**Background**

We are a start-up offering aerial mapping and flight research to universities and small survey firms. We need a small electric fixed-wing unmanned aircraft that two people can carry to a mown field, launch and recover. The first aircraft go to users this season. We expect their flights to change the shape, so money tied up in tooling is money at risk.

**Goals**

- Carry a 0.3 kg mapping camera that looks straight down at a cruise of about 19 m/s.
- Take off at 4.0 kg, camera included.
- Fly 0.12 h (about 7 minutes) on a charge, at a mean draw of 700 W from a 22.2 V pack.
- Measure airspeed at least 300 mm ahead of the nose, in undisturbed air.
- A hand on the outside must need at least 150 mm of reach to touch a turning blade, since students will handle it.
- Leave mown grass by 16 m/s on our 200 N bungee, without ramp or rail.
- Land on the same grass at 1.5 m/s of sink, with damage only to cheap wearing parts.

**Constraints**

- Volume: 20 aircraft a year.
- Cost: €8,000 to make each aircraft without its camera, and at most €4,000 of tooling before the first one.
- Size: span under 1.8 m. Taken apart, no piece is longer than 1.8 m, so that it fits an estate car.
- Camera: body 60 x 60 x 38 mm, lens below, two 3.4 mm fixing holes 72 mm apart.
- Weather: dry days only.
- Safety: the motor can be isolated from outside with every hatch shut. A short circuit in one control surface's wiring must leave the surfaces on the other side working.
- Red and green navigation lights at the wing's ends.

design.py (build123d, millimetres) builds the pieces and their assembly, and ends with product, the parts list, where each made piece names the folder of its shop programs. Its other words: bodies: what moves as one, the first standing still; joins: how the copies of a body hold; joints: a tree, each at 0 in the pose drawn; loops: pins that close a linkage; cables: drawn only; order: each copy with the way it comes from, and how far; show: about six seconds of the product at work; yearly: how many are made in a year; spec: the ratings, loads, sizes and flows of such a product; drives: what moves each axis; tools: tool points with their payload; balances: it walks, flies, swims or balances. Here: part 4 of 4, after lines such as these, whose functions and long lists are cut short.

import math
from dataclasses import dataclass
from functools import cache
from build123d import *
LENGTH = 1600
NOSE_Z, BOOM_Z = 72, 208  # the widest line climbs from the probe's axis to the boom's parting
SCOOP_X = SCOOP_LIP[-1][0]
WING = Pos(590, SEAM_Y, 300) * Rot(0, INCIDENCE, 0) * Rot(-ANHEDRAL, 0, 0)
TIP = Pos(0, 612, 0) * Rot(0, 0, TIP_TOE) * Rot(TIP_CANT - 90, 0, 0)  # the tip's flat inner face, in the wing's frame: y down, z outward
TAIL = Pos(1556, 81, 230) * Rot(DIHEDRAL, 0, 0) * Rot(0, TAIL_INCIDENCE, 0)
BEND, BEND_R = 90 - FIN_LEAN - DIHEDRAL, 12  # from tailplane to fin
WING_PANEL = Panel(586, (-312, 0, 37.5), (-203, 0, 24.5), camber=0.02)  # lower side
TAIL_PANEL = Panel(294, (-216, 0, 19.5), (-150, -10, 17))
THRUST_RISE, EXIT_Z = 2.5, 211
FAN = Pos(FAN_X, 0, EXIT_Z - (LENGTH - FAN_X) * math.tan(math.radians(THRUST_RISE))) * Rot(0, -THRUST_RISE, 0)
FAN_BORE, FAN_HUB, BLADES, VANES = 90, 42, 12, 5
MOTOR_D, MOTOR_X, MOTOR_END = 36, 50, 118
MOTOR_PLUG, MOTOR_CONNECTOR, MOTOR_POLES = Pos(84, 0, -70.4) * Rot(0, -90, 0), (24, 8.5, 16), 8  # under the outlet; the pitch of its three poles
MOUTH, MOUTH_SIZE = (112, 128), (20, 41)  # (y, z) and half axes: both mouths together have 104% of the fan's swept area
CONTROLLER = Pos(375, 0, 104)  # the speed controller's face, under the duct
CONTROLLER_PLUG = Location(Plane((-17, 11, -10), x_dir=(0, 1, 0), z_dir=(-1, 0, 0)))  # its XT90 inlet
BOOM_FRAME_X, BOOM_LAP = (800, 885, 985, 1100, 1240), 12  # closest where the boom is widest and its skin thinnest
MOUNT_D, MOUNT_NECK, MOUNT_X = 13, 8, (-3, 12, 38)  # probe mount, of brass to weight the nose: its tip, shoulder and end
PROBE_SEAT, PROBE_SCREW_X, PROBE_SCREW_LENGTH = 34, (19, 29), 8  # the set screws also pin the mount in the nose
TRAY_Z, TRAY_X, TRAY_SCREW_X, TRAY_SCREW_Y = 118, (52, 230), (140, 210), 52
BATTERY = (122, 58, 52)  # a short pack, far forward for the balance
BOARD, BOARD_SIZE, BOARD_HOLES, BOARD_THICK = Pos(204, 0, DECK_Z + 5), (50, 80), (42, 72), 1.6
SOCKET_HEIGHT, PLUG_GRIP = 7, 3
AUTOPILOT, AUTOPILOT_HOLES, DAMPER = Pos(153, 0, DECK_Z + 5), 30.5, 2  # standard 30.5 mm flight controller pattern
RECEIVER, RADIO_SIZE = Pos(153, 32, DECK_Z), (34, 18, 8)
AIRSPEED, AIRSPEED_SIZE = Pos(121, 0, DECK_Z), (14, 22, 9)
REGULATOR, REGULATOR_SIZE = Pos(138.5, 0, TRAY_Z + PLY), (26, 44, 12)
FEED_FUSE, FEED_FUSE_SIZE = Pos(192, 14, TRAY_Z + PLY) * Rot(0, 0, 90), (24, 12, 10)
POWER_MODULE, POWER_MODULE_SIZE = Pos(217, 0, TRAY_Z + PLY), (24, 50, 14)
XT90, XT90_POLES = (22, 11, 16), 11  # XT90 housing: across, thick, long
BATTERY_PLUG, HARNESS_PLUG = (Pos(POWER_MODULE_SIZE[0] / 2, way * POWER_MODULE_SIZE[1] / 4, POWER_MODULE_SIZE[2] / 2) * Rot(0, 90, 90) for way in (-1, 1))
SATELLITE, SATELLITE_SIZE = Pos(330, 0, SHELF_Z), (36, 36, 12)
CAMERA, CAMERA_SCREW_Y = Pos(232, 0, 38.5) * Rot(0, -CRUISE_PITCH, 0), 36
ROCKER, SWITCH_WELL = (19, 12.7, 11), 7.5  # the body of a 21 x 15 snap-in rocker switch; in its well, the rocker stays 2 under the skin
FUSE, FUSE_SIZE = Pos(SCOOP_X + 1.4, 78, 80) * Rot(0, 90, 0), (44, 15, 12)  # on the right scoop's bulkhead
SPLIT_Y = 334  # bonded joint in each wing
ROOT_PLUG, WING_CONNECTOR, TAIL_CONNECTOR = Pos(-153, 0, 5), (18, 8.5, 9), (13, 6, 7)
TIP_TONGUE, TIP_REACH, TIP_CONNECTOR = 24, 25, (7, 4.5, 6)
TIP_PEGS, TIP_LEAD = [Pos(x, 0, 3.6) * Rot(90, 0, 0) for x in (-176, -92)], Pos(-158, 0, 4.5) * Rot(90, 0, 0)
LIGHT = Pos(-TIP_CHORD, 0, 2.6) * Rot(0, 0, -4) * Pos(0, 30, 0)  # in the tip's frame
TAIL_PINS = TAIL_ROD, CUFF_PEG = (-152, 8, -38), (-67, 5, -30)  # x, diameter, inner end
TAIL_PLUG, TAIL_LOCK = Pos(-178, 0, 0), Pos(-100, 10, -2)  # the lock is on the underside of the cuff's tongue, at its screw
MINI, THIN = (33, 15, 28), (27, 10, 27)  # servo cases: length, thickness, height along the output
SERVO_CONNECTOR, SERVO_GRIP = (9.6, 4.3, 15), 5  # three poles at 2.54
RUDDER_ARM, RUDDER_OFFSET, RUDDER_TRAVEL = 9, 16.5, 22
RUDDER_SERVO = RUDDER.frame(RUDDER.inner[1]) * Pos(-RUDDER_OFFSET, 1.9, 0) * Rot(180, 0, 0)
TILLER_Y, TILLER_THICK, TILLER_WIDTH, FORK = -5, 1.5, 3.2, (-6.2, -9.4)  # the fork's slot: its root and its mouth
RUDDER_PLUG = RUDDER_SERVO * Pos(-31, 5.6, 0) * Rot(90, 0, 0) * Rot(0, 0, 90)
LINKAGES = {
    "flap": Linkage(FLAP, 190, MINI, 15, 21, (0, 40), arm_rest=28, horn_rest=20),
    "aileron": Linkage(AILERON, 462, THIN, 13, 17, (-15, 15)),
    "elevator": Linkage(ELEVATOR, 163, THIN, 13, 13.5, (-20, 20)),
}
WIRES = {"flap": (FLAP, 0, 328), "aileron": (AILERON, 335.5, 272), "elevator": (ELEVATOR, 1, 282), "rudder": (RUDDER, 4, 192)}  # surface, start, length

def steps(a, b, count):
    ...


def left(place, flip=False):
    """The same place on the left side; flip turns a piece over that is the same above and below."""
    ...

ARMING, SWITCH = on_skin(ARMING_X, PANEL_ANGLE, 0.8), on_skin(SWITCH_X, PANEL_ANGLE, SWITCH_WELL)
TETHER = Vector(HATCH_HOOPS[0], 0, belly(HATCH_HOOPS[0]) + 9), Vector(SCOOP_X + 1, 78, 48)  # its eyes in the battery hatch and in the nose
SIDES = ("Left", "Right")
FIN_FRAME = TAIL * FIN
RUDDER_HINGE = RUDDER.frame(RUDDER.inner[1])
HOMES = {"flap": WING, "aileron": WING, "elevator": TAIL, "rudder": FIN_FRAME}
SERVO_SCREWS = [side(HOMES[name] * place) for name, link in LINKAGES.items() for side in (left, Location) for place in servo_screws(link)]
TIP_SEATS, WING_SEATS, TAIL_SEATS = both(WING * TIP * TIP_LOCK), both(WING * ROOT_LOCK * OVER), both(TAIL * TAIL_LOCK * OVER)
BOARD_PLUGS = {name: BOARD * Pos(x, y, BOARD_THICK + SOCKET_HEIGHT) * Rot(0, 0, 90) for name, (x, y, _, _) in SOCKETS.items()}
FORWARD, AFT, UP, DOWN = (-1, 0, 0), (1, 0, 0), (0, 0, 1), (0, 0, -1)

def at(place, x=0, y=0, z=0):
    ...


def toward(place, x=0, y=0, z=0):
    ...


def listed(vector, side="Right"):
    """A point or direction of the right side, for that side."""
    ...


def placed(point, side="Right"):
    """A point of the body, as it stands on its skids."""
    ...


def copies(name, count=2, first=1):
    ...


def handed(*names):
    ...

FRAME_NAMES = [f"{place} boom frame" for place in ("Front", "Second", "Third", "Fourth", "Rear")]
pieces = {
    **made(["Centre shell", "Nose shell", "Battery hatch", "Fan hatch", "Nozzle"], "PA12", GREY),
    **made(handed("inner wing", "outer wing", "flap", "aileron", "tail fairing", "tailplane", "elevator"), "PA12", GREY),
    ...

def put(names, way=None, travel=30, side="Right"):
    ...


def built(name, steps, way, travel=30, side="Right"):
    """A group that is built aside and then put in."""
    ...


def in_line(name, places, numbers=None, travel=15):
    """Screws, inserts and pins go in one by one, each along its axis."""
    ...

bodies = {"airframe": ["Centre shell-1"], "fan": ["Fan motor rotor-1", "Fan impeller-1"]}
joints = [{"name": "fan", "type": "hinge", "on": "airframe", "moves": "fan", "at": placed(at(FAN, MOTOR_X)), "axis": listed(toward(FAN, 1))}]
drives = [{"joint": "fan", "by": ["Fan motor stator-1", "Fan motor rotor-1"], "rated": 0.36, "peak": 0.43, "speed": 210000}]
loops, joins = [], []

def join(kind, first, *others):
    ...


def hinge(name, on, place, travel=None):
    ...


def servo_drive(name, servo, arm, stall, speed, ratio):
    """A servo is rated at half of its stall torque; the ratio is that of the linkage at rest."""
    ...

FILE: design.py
def surface_steps(name, side, panel):
    """Hinges one surface on its panel and links it to its servo."""
    link, home, n = LINKAGES[name], HOMES[name], SIDES.index(side) + 1
    k = 2 * list(LINKAGES).index(name) + n
    body, mirrored = f"{side.lower()} {name}", left if side == "Left" else Location
    surface, horn, wire = f"{side} {name}-1", f"Control horn-{k}", f"{name.title()} hinge wire-{n}"
    servo, arm = f"{name.title()} servo-{n}", f"{name.title()} servo arm-{n}"
    door = f"Flap servo door-{n}" if link.servo == MINI else f"Thin servo door-{k - 2}"
    pushrod, (nuts, clevises, pins) = f"Pushrod-{k}", (copies(part, 2, 2 * k - 1) for part in ("Pushrod lock nut", "Clevis", "Clevis pin"))
    outlet, plug = f"Servo socket-{k}", f"Servo plug-{k}"
    *bushes, lug_bush = copies("Hinge bush", 4, 4 * k - 3)
    bodies.update({body: [surface, horn, *bushes], f"{body} servo": [arm], f"{body} pushrod": [pushrod, *nuts, *clevises, *pins]})
    hinge(body, "airframe", mirrored(home * link.hinge), link.travel)
    hinge(f"{body} servo", "airframe", mirrored(home * link.hinge * Pos(link.output)), [round(link.servo_angle(end), 1) for end in link.travel])
    hinge(f"{body} pushrod", f"{body} servo", mirrored(home * link.rod))
    horn_pin = mirrored(home * link.hinge * Pos(link.horn_pin()))
    loops.append({"between": [f"{body} pushrod", body], "at": placed(horn_pin.position), "axis": listed(toward(horn_pin, y=1))})
    servo_drive(body, servo, arm, *((0.47, 600) if link.servo == MINI else (0.35, 660)), link.horn / link.arm)
    join("glue", surface, horn, *bushes)
    join("glue", panel, lug_bush)
    join("glue", panel, wire, outlet)  # one drop at the wire's end, so that it can be drawn
    join("press", plug, outlet)
    axes, below, along = home * link.hinge, toward(home * link.case, z=-1), toward(home * link.rod, 1)
    ends = [put(bush, toward(axes, y=way), 8, side) for bush, way in zip(bushes, (-1, 1))]
    through_notch = {"put": bushes[2:], "path": [listed(toward(axes, y=-3.5), side), listed(toward(axes, -20), side)]}
    return [
        put(lug_bush, toward(axes, y=1), 8, side),
        *built(body, [put(surface), put(horn, toward(axes, z=-1), 20, side), *ends, through_notch], toward(home, 1), 30, side),
        put(wire, toward(axes, y=1 if name == "aileron" else -1), WIRES[name][2] + 20, side),
        put(outlet, below, 25, side),
        {"put": [plug], "path": [listed(toward(home * link.plug, z=9.2), side), listed(below * 25, side)]},
        put([servo, arm], below, 40, side),
        *in_line("Servo screw", SERVO_SCREWS, (4 * k - 3, 4 * k - 2), 25),
        put(door, below, 25, side),
        *in_line("Servo screw", SERVO_SCREWS, (4 * k - 1, 4 * k)),
        *built(f"{body} pushrod", [put(pushrod), *(put(part, along * way, 12, side) for pair in (nuts, clevises) for part, way in zip(pair, (-1, 1)))], toward(axes, z=-1), 20, side),
        put(pins, toward(axes, y=1), 8, side),
    ]


def wing_steps(side):
    n, outward = SIDES.index(side) + 1, toward(WING, y=1)
    inner, outer, tip, light = (f"{side} {name}-1" for name in ("inner wing", "outer wing", "wing tip", "tip light"))
    spar, peg, plug = (f"{name}-{n}" for name in ("Wing spar", "Incidence pin", "Wing root plug"))
    join("glue", inner, outer, spar, peg, plug)
    tip_socket, tip_plug, downward = f"Tip socket-{n}", f"Tip plug-{n}", toward(WING * TIP, y=1)
    join("glue", outer, spar, tip_socket)
    join("glue", tip, light, tip_plug, f"Tip shoe-{n}")
    join("glue", f"Wing root socket-{n}", "Centre shell-1")
    join("press", f"Wing insert-{n}", inner)
    join("press", f"Tip insert-{n}", outer)
    steps = [
        put(inner),
        *in_line("Wing insert", WING_SEATS, [n]),
        put(spar, -outward, 450, side),
        put([peg, plug], -outward, 45, side),
        *surface_steps("flap", side, inner),
        *built(f"{side.lower()} outer wing", [put(outer), *surface_steps("aileron", side, outer)], outward, 100, side),
        *in_line("Tip insert", TIP_SEATS, [n]),
        put(tip_socket, downward, 15, side),
        *built(f"{side.lower()} tip", [put(tip), put(light, toward(WING * TIP * LIGHT, -1), 15, side), put(tip_plug, -downward, 15, side), put(f"Tip shoe-{n}", downward, 15, side)], downward, 40, side),
        *in_line("Tip screw", TIP_SEATS, [n]),
    ]
    return [put(f"Wing root socket-{n}", outward, 20, side), *built(f"{side.lower()} wing", steps, outward, 210, side), *in_line("Wing bolt", WING_SEATS, [n], 30)]


def fin_steps(side):
    n, body, mirrored = SIDES.index(side) + 1, f"{side.lower()} rudder", (lambda place: left(place, True)) if side == "Left" else Location
    fin, rudder, tiller, servo, arm, drive_pin, wire = (f"{name}-{n}" for name in ("Fin", "Rudder", "Rudder tiller", "Rudder servo", "Rudder servo arm", "Rudder drive pin", "Rudder hinge wire"))
    axes, joiner = FIN_FRAME * RUDDER_HINGE, f"{side} fin joiner-1"
    outlet, plug = (f"Servo {part}-{2 * len(LINKAGES) + n}" for part in ("socket", "plug"))
    bush = f"Hinge bush-{8 * len(LINKAGES) + n}"
    swing = round(math.degrees(math.asin(RUDDER_OFFSET / RUDDER_ARM * math.sin(math.radians(RUDDER_TRAVEL)))) - RUDDER_TRAVEL, 1)
    bodies.update({body: [rudder, tiller, bush], f"{body} servo": [arm, drive_pin]})
    hinge(body, "airframe", mirrored(axes), (-RUDDER_TRAVEL, RUDDER_TRAVEL))
    hinge(f"{body} servo", "airframe", mirrored(axes * Pos(-RUDDER_OFFSET, 0, 0)), (-swing, swing))
    fork = mirrored(axes * Pos(RUDDER_ARM - RUDDER_OFFSET, TILLER_Y + TILLER_THICK / 2, 0))
    loops.append({"type": "slot", "between": [body, f"{body} servo"], "at": placed(fork.position), "axis": listed(toward(fork, y=1)), "along": listed(toward(fork, 1))})
    servo_drive(body, servo, arm, 0.35, 660, RUDDER_OFFSET / RUDDER_ARM - 1)
    join("glue", joiner, wire, outlet)
    join("glue", servo, fin)
    join("glue", rudder, tiller, bush)
    join("press", plug, outlet)
    below = toward(axes, y=-1)
    return [
        put(fin),
        put([servo, arm], below, 45, side),
        put(drive_pin, below, 10, side),
        *built(body, [put(rudder), put(tiller, toward(axes, -1), 10, side), put(bush, -below, 8, side)], toward(axes, 1), 30, side),
        put(wire, below, WIRES["rudder"][2] + 10, side),
        *built(f"{side.lower()} fin joiner", [put(joiner), put(outlet, -below, 20, side), put(plug, -below, 15, side)], below, 25, side),
        put(f"Fin screw-{n}", toward(FIN_FRAME, y=-1), 45, side),
    ]


def tail_steps(side):
    n, outward = SIDES.index(side) + 1, toward(TAIL, y=1)
    panel, cuff, joiner = (f"{side} {name}-1" for name in ("tailplane", "tail fairing", "fin joiner"))
    tube, plug, outlet, bush, screw, washer = (f"{name}-{n}" for name in ("Tail rod", "Tail root plug", "Tail root socket", "Tail insert", "Tail clamp screw", "Tail washer"))
    join("glue", panel, tube, outlet, joiner)
    join("glue", cuff, *BOOM_SHELLS, "Nozzle-1")
    join("press", bush, cuff)
    join("press", plug, outlet)  # the plug hangs out of the cuff on its lead, and is mated just before the tail slides on
    steps = [
        put(panel),
        put([tube, outlet], -outward, 130, side),
        put(plug, -outward, 15, side),
        *surface_steps("elevator", side, panel),
        *built(f"{side.lower()} fin", fin_steps(side), outward, 20, side),
    ]
    return [
        *built(f"{side.lower()} tail fairing", [put(cuff), *in_line("Tail insert", TAIL_SEATS, [n])], outward, 30, side),
        *built(f"{side.lower()} tail", steps, outward, 60, side),
        put([screw, washer], toward(TAIL, z=-1), 30, side),
    ]


BOOM_SHELLS, BOOM_FRAMES = ["Boom lower shell-1", "Boom upper shell-1"], [f"{name}-1" for name in FRAME_NAMES]
SEAM_STRAPS = [f"{name}-1" for name in handed("seam strap")]
BOARD_SOCKETS = ["Supply socket-1", *copies("Signal socket"), *copies("Wing lead socket"), *copies("Tail lead socket")]
BOARD_LEADS = [name.replace("socket", "plug") for name in BOARD_SOCKETS]
DECK_MODULES = ["Radio receiver-1", "Telemetry radio-1", "Airspeed sensor-1"]
FAN_PARTS = ["Fan shroud-1", "Fan motor case-1", "Fan motor stator-1", "Fan motor rotor-1", *copies("Fan motor bearing"), "Fan impeller-1"]
join("glue", "Nose shell-1", "Centre shell-1", "Probe mount-1", "Intake duct-1", "Satellite receiver-1", "Main fuse-1", "Arming socket-1", "Launch hook-1")
join("snap", "Master switch-1", "Nose shell-1")
join("glue", "Centre shell-1", "Intake duct-1", "Tailpipe collar-1", *BOOM_SHELLS)  # both duct ends are sealed from the fan's bay
join("glue", "Tailpipe-1", "Tailpipe collar-1")
join("glue", "Nozzle-1", "Tailpipe-1", *BOOM_SHELLS)
for part in BOOM_FRAMES + SEAM_STRAPS:
    join("glue", part, *BOOM_SHELLS)
join("glue", "Longeron-1", "Boom upper shell-1", "Centre shell-1", "Nozzle-1", *BOOM_FRAMES)  # plywood is bonded with elastic polyurethane
join("glue", "Keel stringer-1", "Boom lower shell-1", *BOOM_FRAMES)
for k in (1, 2):
    join("glue", f"Skid block-{k}", "Fan hatch-1", f"Belly skid-{k}")
join("glue", "Boom lower shell-1", "Tail skid-1", "Tail skid block-1")
join("glue", "Tail skid-1", "Tail skid block-1")
join("glue", "Battery hatch-1", "Camera window-1")
join("glue", "Duct seal-1", "Fan shroud-1")
join("glue", "Fan outlet-1", "Duct seal-2", "Motor socket-1")
join("glue", "Battery tray-1", "Power module-1", "Servo regulator-1", "Feed fuse-1")
join("glue", "Avionics deck-1", *DECK_MODULES)
join("solder", "Servo board-1", *BOARD_SOCKETS)
joins += [[a, b, "press"] for a, b in zip([*BOARD_LEADS, "Arming plug-1", "Motor plug-1", "Controller plug-1"], [*BOARD_SOCKETS, "Arming socket-1", "Motor socket-1", "Speed controller-1"])]
join("press", "Power module-1", "Battery plug-1", "Harness plug-1")
for strap in copies("Battery strap"):
    join("tie", strap, "Battery-1")  # drawn tight and closed by hook and loop
join("press", "Nose shell-1", *copies("Latch insert"), *copies("Tray insert", 4))
join("press", "Centre shell-1", *copies("Hatch insert", 4), *copies("Fan insert", 6))
join("press", "Intake duct-1", *copies("Controller insert"))
join("press", "Battery hatch-1", *copies("Camera insert"), *copies("Latch ferrule"))

DUCT_AXIS, UNDER_FAN, CAMERA_AXIS = toward(FAN, 1), toward(FAN, z=-1), toward(CAMERA, z=1)
order = [
    put("Centre shell-1"),
    put(copies("Hatch insert", 4), DOWN),
    put(copies("Fan insert", 6), UNDER_FAN, 160),
    *built("nose", [
        put("Nose shell-1"),
        put(copies("Latch insert"), DOWN),
        put("Launch hook-1", DOWN),
        put(copies("Tray insert", 4), DOWN, 130),
        put("Probe mount-1", AFT, 380),
        put("Satellite receiver-1", AFT, 70),
        put("Main fuse-1", AFT, 150),
        {"put": ["Arming socket-1"], "path": [listed(toward(ARMING, z=-20)), [60, 0, 0]]},  # from inside, with its harness soldered on the bench
        put("Master switch-1", toward(SWITCH, z=1)),
        *built("intake", [put("Intake duct-1"), put(copies("Controller insert"), DOWN)], AFT, 160),
    ], FORWARD, 80),
    *built("boom skeleton", [
        put("Tailpipe-1"),  # on a mandrel, which is drawn out forward once collar, longeron and keel are bonded
        put("Tailpipe collar-1", -DUCT_AXIS),
        *[put(name, DUCT_AXIS, 500) for name in BOOM_FRAMES],
        put("Nozzle-1", DUCT_AXIS, 30),
        put("Longeron-1", UP),
        put("Keel stringer-1", DOWN),
    ], DUCT_AXIS, 200),
    *built("lower boom", [
        put("Boom lower shell-1"),
        put(SEAM_STRAPS, UP),
        put("Tail skid block-1", DOWN),
        put("Tail skid-1", DOWN, 40),
    ], DOWN, 150),
    put("Boom upper shell-1", UP, 170),
    *built("fan", [put(FAN_PARTS), put("Fan outlet-1", DUCT_AXIS, 50), put("Motor socket-1", -DUCT_AXIS), put("Duct seal-1", -DUCT_AXIS), put("Duct seal-2", DUCT_AXIS)], UNDER_FAN, 170),
    put(copies("Fan screw", 6), UNDER_FAN, 130),
    put(["Speed controller-1", "Controller heat sink-1"], DOWN, 80),
    put(copies("Controller screw"), DOWN, 60),
    {"put": ["Motor plug-1"], "path": [listed(DUCT_AXIS * -12), [0, 0, -110]]},
    {"put": ["Controller plug-1"], "path": [[-12, 0, 0], [0, 0, -110]]},
    {"group": "tray", "steps": [
        put("Battery tray-1"),
        put(["Power module-1", "Servo regulator-1", "Feed fuse-1"], UP),
        put("Avionics deck-1", UP, 40),
        put(copies("Deck screw", 4), DOWN),
        *built("servo board", [put("Servo board-1"), put(BOARD_SOCKETS, UP)], UP),
        put(copies("Board screw", 4), UP),
        put(["Flight controller-1", *copies("Damper", 4)], UP),
        put(copies("Flight controller screw", 4), UP),
        put(DECK_MODULES, UP),
        put(BOARD_LEADS, UP),  # the tray hangs under the hatch's opening, within the leads' service loops
    ]},
    {"put": ["@tray"], "path": [[0, 0, -58], [68, 0, 0], [0, 0, -110]]},
    put(copies("Tray screw", 4), DOWN, 130),
    {"put": ["Battery-1"], "path": [[80, 0, 0], [0, 0, -120]]},
    {"put": copies("Battery strap"), "in_place": "tied"},
    *[{"put": [name], "path": [[15, 0, 0], [0, 0, -130]]} for name in ("Harness plug-1", "Battery plug-1")],
    *built("fan hatch", [put("Fan hatch-1"), put(copies("Skid block"), DOWN), put(copies("Belly skid"), DOWN)], DOWN),
    put(copies("Hatch screw", 4), DOWN, 40),
    *built("battery hatch", [
        put("Battery hatch-1"),
        put(copies("Camera insert"), CAMERA_AXIS),
        put("Camera window-1", -CAMERA_AXIS),
        {"put": ["Camera-1"], "path": [listed(CAMERA_AXIS * 22), [0, 0, 40]]},
        put(copies("Camera screw"), CAMERA_AXIS, 50),
    ], DOWN, 70),
    *[put([f"Latch ferrule-{k}", f"Latch screw-{k}"], DOWN) for k in (1, 2)],
    *[step for side in SIDES for step in tail_steps(side) + wing_steps(side)],
    put("Air data probe-1", FORWARD, 50),  # its hoses are drawn out through the mount, pushed on, and go back in with it
    put(copies("Probe set screw"), DOWN),
    put("Arming plug-1", toward(ARMING, z=1), 45),
]


SERVO_CORES = ("brown", "red", "orange")


def lead(d, colour, start, points, end, side="Right"):
    """A cable through the points, which leaves and arrives in the ways given."""
    points = [Vector(point) for point in points]
    ways = [Vector(start), *((b - a).normalized() + (c - b).normalized() for a, b, c in zip(points, points[1:], points[2:])), Vector(end)]
    return {"d": d, "finish": f"{colour} rubber", "through": [["airframe", placed(point, side), listed(way.normalized(), side)] for point, way in zip(points, ways)]}


def board_lead(name, along=0):
    return at(BOARD_PLUGS[name], along, 0, PLUG_GRIP)


def through_wing(x, y, lift=0):
    return at(WING, *(WING_PANEL.mid(x, y) + (0, 0, lift)))


def coil(centre, radius, first, second, drift):
    """A service loop of one turn: it starts that radius from the centre along first, heads along second, and drifts aside."""
    first, second, drift = Vector(first), Vector(second), Vector(drift)
    return [Vector(centre) + (first * math.cos(2 * math.pi * f) + second * math.sin(2 * math.pi * f)) * radius + drift * f for f in steps(0, 1, 7)]


def servo_leads(name, run):
    """From the root along the run to the servo's socket, and from its plug to the servo."""
    link, home = LINKAGES[name], HOMES[name]
    plug, span, up = home * link.plug, toward(home, y=1), toward(home, z=1)
    supply = [*run, at(plug, -9, 0.5, -SERVO_CONNECTOR[2] - 8), at(plug, z=-SERVO_CONNECTOR[2])]
    own = [at(plug, z=SERVO_GRIP), at(plug, 4.5, 0, SERVO_GRIP + 4), at(plug, 12.5, 0, SERVO_GRIP + 1)]
    return [*flat_lead(SERVO_CORES, span, supply, toward(plug, z=1), across=up), *flat_lead(SERVO_CORES, toward(plug, z=1), own, toward(plug, 1, 0, -0.4), across=up)]


def phase_leads(k, colour):
    """From the speed controller to its plug; and from the socket up the outlet's strut and forward into the motor."""
    plug, length = FAN * MOTOR_PLUG * Pos(-MOTOR_POLES * k, 0, 0), MOTOR_CONNECTOR[2]
    radius, low, high = 20.4 + 5.1 * k, -FAN_BORE / 2 - 5, -23
    supply = lead(5, colour, AFT, [at(CONTROLLER, 17, 9 * k, -10), at(FAN, 28, 6 * k, -73 - 4 * k), at(plug, z=length)], DUCT_AXIS)
    points = [at(plug, z=-length), at(FAN, MOTOR_END, 0, low - radius), at(FAN, MOTOR_END + radius, 0, low), at(FAN, MOTOR_END + radius, 0, high), at(FAN, MOTOR_END, 0, high + radius)]
    own = lead(5, colour, DUCT_AXIS, points, -DUCT_AXIS)
    for point, way in zip(own["through"][1:4], (DUCT_AXIS, -UNDER_FAN, -UNDER_FAN)):
        point[2] = listed(way)
    return [supply, own]


def flat_lead(colours, start, points, end, pitch=1.2, across=AFT):
    """The cores of a servo's or a light's lead, side by side."""
    shifts = [pitch * (k - (len(colours) - 1) / 2) for k in range(len(colours))]
    return [(pitch - 0.05, colour, start, [point + Vector(across) * shift for point in points], end) for colour, shift in zip(colours, shifts)]

def side_leads(side):
    """From the servo board to one wing and one half of the tail."""
    span, tail_span, tip = toward(WING, y=1), toward(TAIL, y=1), WING * TIP
    plug, tail_plug, tip_plug = WING * ROOT_PLUG, TAIL * TAIL_PLUG, tip * TIP_LEAD
    wing_run = [at(plug, 0, WING_CONNECTOR[2], 2), *(through_wing(-153, y, lift) for y, lift in ((70, 3), (135, 6), (185, 8), (225, 4), (280, 0), (SPLIT_Y, 0)))]
    light_run = [point + (-3.5, 0, 0) for point in wing_run] + [through_wing(x, y) for x, y in ((-160, 408), (-170, 490), (-166, 545))]
    bend = [at(TAIL * Pos(x, TAIL_PANEL.span, BEND_R) * Rot(share * BEND, 0, 0), z=-BEND_R) for x, share in ((-91, 0), (-89, 0.5))]
    rudder_plug, rudder_servo = FIN_FRAME * RUDDER_PLUG, FIN_FRAME * RUDDER_SERVO
    rudder_run = [at(tail_plug, -3, TAIL_CONNECTOR[2]), at(TAIL, -172, 18, 3), at(TAIL, TAIL_ROD[0], 27, 6.3), at(TAIL, -133, 35, 4), *(at(TAIL, x, y) for x, y in ((-126, 46), (-120, 116), (-126, 150), (-118, 190), (-105, 238))), *bend]
    in_wing = [
        (4, "grey", UP, [board_lead("wing"), (236, 18, 186), *coil((272, 20, 217), 21, DOWN, AFT, (0, 7, 0)), (320, 34, 212), (395, 48, 236), (428, 76, 256), at(plug, 0, -62, -2), at(plug, 0, -WING_CONNECTOR[2])], span),
        *servo_leads("flap", [at(plug, 4, WING_CONNECTOR[2], -1), through_wing(-156, 70, -5)]),
        *servo_leads("aileron", [*wing_run, through_wing(-134, 372, -2)]),
        *flat_lead(("red", "black"), span, [*light_run, at(tip_plug, 0, -12, 8.5), at(tip_plug, 0, -3.5, 9.3), at(tip_plug, z=TIP_CONNECTOR[2])], toward(tip_plug, z=-1), 0.8),
        *flat_lead(("red", "black"), toward(tip_plug, z=-1), [at(tip_plug, z=-SERVO_GRIP), at(tip, -166, 20, 4), at(tip * LIGHT, 14, 0, -0.6), at(tip * LIGHT, 5, 0, -0.6)], toward(tip * LIGHT, -1), 0.8, toward(tip_plug, y=1)),
    ]
    in_boom = [board_lead("tail"), (222, 26, 186), *coil((272, 38, 217), 21, DOWN, AFT, (0, 7, 0)), (330, 54, 210), (398, 62, 222), (553, 62, 218), *((x, y, 196) for x, y in zip(BOOM_FRAME_X, (62, 62, 60, 57, 54.5))), (1350, 50, 193)]
    in_tail = [
        *servo_leads("elevator", [at(tail_plug, 3, TAIL_CONNECTOR[2]), at(TAIL, -169, 17, -3), at(TAIL, TAIL_ROD[0], 24, -6.4), at(TAIL, -127, 31, -4), at(TAIL, -116, 46, -1)]),
        *flat_lead(SERVO_CORES, tail_span, [*rudder_run, at(rudder_plug, z=-SERVO_CONNECTOR[2])], toward(rudder_plug, z=1)),
        *flat_lead(SERVO_CORES, toward(rudder_plug, z=1), [at(rudder_plug, z=SERVO_GRIP), at(rudder_servo, -31, -11), at(rudder_servo, -22, -19)], toward(rudder_servo, 1), across=toward(rudder_plug, 1)),
    ]
    to_tail = (3.5, "grey", UP, [*in_boom, at(tail_plug, -13, -34), at(tail_plug, 0, -20), at(tail_plug, 0, -SERVO_GRIP)], tail_span)
    return [lead(*way, side) for way in (*in_wing, to_tail, *in_tail)]


def poles(place):
    """Minus and plus, where the leads leave an XT90 plug."""
    return [at(place, way * XT90_POLES / 2, 0, XT90[2]) for way in (-1, 1)]


PACK_END = TRAY_X[0] + BATTERY[0]
PACK_POLES, HARNESS_POLES, CONTROLLER_POLES = poles(POWER_MODULE * BATTERY_PLUG), poles(POWER_MODULE * HARNESS_PLUG), poles(CONTROLLER * CONTROLLER_PLUG)
ARMED, SWITCHED = ([at(place, way * pitch / 2, 0, -depth) for way in (-1, 1)] for place, pitch, depth in ((ARMING, XT90_POLES, XT90[2]), (SWITCH, 7, ROCKER[2] + 6)))
FUSE_IN, FUSE_OUT = (at(FUSE, way * FUSE_SIZE[0] / 2, 0, FUSE_SIZE[2] / 2) for way in (-1, 1))
LOOP_R = 21
SWITCH_LOOP = [Vector(point) for point in ((228, 43, 133), (250, 47, 128), (265, 52, 104), (265, 68, 86), (272, 88, 81))]
PORT = AUTOPILOT * Pos(0, 0, BOARD_THICK + 4.3)
cables = [
    *[lead(5, colour, AFT, [(PACK_END, pole.Y, pole.Z - 2 * LOOP_R), *(pole + (LOOP_R * math.sin(a), 0, LOOP_R * (math.cos(a) - 1)) for a in steps(math.pi, 0, 7))], FORWARD) for pole, colour in zip(PACK_POLES, ("black", "red"))],
    lead(5, "red", AFT, [HARNESS_POLES[1], (278, 25, 116), (304, 55, 82), (274, 57, 63), (258, 52, 72), (255, 53, 112), (238, 69, 121), FUSE_IN], DOWN),
    lead(5, "red", DOWN, [FUSE_OUT, (242, 70, 41), (276, 62, 50), (304, 78, 76), ARMED[0]], toward(ARMING, z=1)),
    lead(5, "red", toward(ARMING, z=-1), [ARMED[1], (320, 84, 82), (311, 46, 88), (321, 23, 93), CONTROLLER_POLES[1]], AFT),
    lead(5, "black", AFT, [HARNESS_POLES[0], (283, 17, 114), (284, 33, 84), (286, 56, 60), (305, 65, 56), (323, 56, 66), (322, 19, 88), CONTROLLER_POLES[0]], AFT),  # taped to the red ones
    *[cable for k, colour in ((-1, "red"), (0, "yellow"), (1, "black")) for cable in phase_leads(k, colour)],
    lead(2, "white", FORWARD, [at(CONTROLLER, -17, -4, -8), (322, -3, 98), (290, 0, 128), (258, 0, 168), (215, 2, 186), (180, 2, 184), at(PORT, 16, 2)], DOWN),
    lead(3, "grey", FORWARD, [at(POWER_MODULE, -12, -2, 11), (180, -1, 133), (160, 2, 135), at(AUTOPILOT, -2, 3)], UP),
    lead(2, "red", FORWARD, [at(POWER_MODULE, -12, -10, 5), at(FEED_FUSE, -FEED_FUSE_SIZE[0] / 2, 0, 5)], toward(FEED_FUSE, 1)),
    lead(2, "red", toward(FEED_FUSE, 1), [at(FEED_FUSE, FEED_FUSE_SIZE[0] / 2, 0, 5), (195, 39, 129), (206, 44, 132), *SWITCH_LOOP, SWITCHED[0]], toward(SWITCH, z=1)),
    lead(2, "red", toward(SWITCH, z=-1), [SWITCHED[1], *(point + (2, 0, 2.5) for point in SWITCH_LOOP[::-1]), (214, 30, 137), (186, 21, 135), at(REGULATOR, 13, 18, 8)], FORWARD),
    lead(2, "black", FORWARD, [at(POWER_MODULE, -12, -16, 6), at(REGULATOR, 13, -16, 6)], FORWARD),
    *[lead(2.2, colour, (0, -1, 0), [at(REGULATOR, 6 + k, -22, 7), (150 + k, -39, 133), (163 + k, -51, 149), (178 + k, -40, 174), (186 + k, -14, 177), board_lead("supply", k)], DOWN) for k, colour in ((2.5, "red"), (-2.5, "black"))],
    *[lead(1.2, "grey", UP, [at(PORT, 16, 7), (177, 13, 168), board_lead("signal")], DOWN, side) for side in SIDES],
    *[lead(2, "black", UP, [at(RECEIVER, -4, 0, RADIO_SIZE[2]), at(PORT, -4, 24, 8), at(PORT, -4, 16)], DOWN, side) for side in SIDES],
    lead(2, "black", UP, [at(AIRSPEED, z=AIRSPEED_SIZE[2]), at(PORT, -24, 0, 8), at(PORT, -16)], DOWN),
    lead(3, "black", FORWARD, [at(SATELLITE, -18, 0, 6), (292, -2, 268), *coil((250, -4, 222), 22, UP, FORWARD, (0, -5, 0)), (206, -7, 214), (178, -4, 190), at(PORT, 16, -2)], DOWN),
    lead(3, "black", (0, 1, 0), [at(CAMERA, 22, 30, 22), (256, 66, 58), (288, 74, 62), (300, 50, 72), (274, 42, 82), (248, 44, 104), (238, 48, 134), (232, 49, 166), (205, 44, 182), (170, 26, 178), at(PORT, 6, 16)], DOWN, "Left"),  # looped, so that the hatch can be lowered
    lead(1.5, "black", AFT, [TETHER[1] + (0.4, 0, 0), (240, 70, 42), (286, 62, 28), (318, 40, 20), (304, 18, 14), (280, 10, 14), TETHER[0] + (0, 0.6, 0)], (0, -1, 0), "Left"),  # a cord, which carries the open hatch
    *[lead(2, "clear silicone", AFT, [(PROBE_SEAT, 1.05, NOSE_Z), (MOUNT_X[2] + 2, 1.05, NOSE_Z), (47, 1.5, 80), (47, 2, 114), (55, 3, 125), *coil((88, 18, 131), 14, (0, -1, 0), AFT, (0, 0, 9)), at(AIRSPEED, -7, 3, 4.5)], AFT, side) for side in SIDES],
    *[cable for side in SIDES for cable in side_leads(side)],
]


def surfaces(flap=0, roll=0, pitch=0, yaw=0):
    moves = {"left aileron": roll, "right aileron": -roll}
    return moves | {f"{side.lower()} {name}": angle for side in SIDES for name, angle in (("flap", flap), ("elevator", pitch), ("rudder", yaw))}


product = {
    "name": "Fixed-wing unmanned aircraft with a buried ducted fan",
    "yearly": 20,
    "balances": True,  # it flies; at rest it stands on its three skids
    "pieces": pieces,
    "bodies": bodies,
    "joins": joins,
    "joints": joints,
    "loops": loops,
    "drives": drives,
    "tools": [{"on": "Camera-1", "at": placed(at(CAMERA, z=-19)), "payload_kg": 0.3}],  # the camera is itself the payload
    # 22.2 V rail: battery, 5 Ah, 225 A at most -> battery plug -> power module -> harness plug -> fuse, 100 A -> arming plug ->
    #   controller plug -> speed controller, 120 A -> motor plug, three phases -> fan motor, 81 A at 1800 W. Every joint of this
    #   rail is soldered on the bench, and tray, harness, controller and fan each unplug. The motor has no encoder or brake.
    #   Plus and minus run together, for the compass's sake. Pulling the arming plug cuts the motor, and the transmitter's throttle
    #   cut stops it in flight. The pack's own board guards it while it charges; in flight the fuses and the speed controller's
    #   low-voltage cut-off do. Both regulators are fed ahead of the main fuse, so that the controls outlast it.
    # 6 V rail: power module -> feed fuse, 7.5 A -> master switch, which cuts all eight servos -> servo regulator, 12 A and
    #   20 A at its peak, which draws 3.2 A with every servo stalled (10.5 A) -> J1 of the servo board -> a fuse of 3 A for each
    #   branch -> J4 and J5, wing leads: flap and aileron servo, 1.4 A each when stalled; -> J6 and J7, tail leads: elevator and
    #   rudder servo, 1.2 A each. The board switches the tip lights, 40 mA each, which have a pull-apart plug at the tip.
    #   Each servo holds its own driver and potentiometer, and has its pulses from J2 or J3. Pin 7 of each takes half of the rail's
    #   voltage back to the flight controller, which under 5.5 V won't arm, or shuts the throttle: the fan can't run with dead surfaces.
    # 5 V rail: power module, which limits it to 3 A -> flight controller -> a lead each to receiver, telemetry radio,
    #   satellite receiver, airspeed sensor and camera. The throttle lead goes to the speed controller, two ribbons to J2 and J3.
    # The leads and hoses from the tray have service loops, so that it can hang under the hatch's opening. The servos' and
    #   the tail's leads have 60 of slack for unplugging; it, the plugs that come on the modules' leads and the radios' wire
    #   aerials are left out
    "cables": cables,
    "order": order,
    "show": [
        {"light": True, "move": surfaces(), "seconds": 0.4},
        {"move": surfaces(flap=20), "seconds": 0.7},
        {"move": {"fan": 720, **surfaces(flap=20, pitch=-15)}, "seconds": 1},
        {"move": {"fan": 2160, **surfaces(roll=15, pitch=-8, yaw=-20)}, "seconds": 1.1},
        {"move": {"fan": 3600, **surfaces(roll=-15, pitch=18, yaw=20)}, "seconds": 1.3},
        {"move": {"fan": 4680, **surfaces(flap=40, pitch=-20)}, "seconds": 1},
        {"move": {"fan": 5040, **surfaces()}, "seconds": 0.7},
    ],
    "spec": {
        "grams": 4000,
        "volts": 22.2,
        "watts": 700,  # mean of a flight
        "run_hours": 0.12,
        "flows": [{"of": "air", "in": placed((SCOOP_X + 10, MOUTH[0] - 2, MOUTH[1]), side), "out": placed((LENGTH - 30, 0, EXIT_Z)), "bore": 8} for side in SIDES],
    },
}
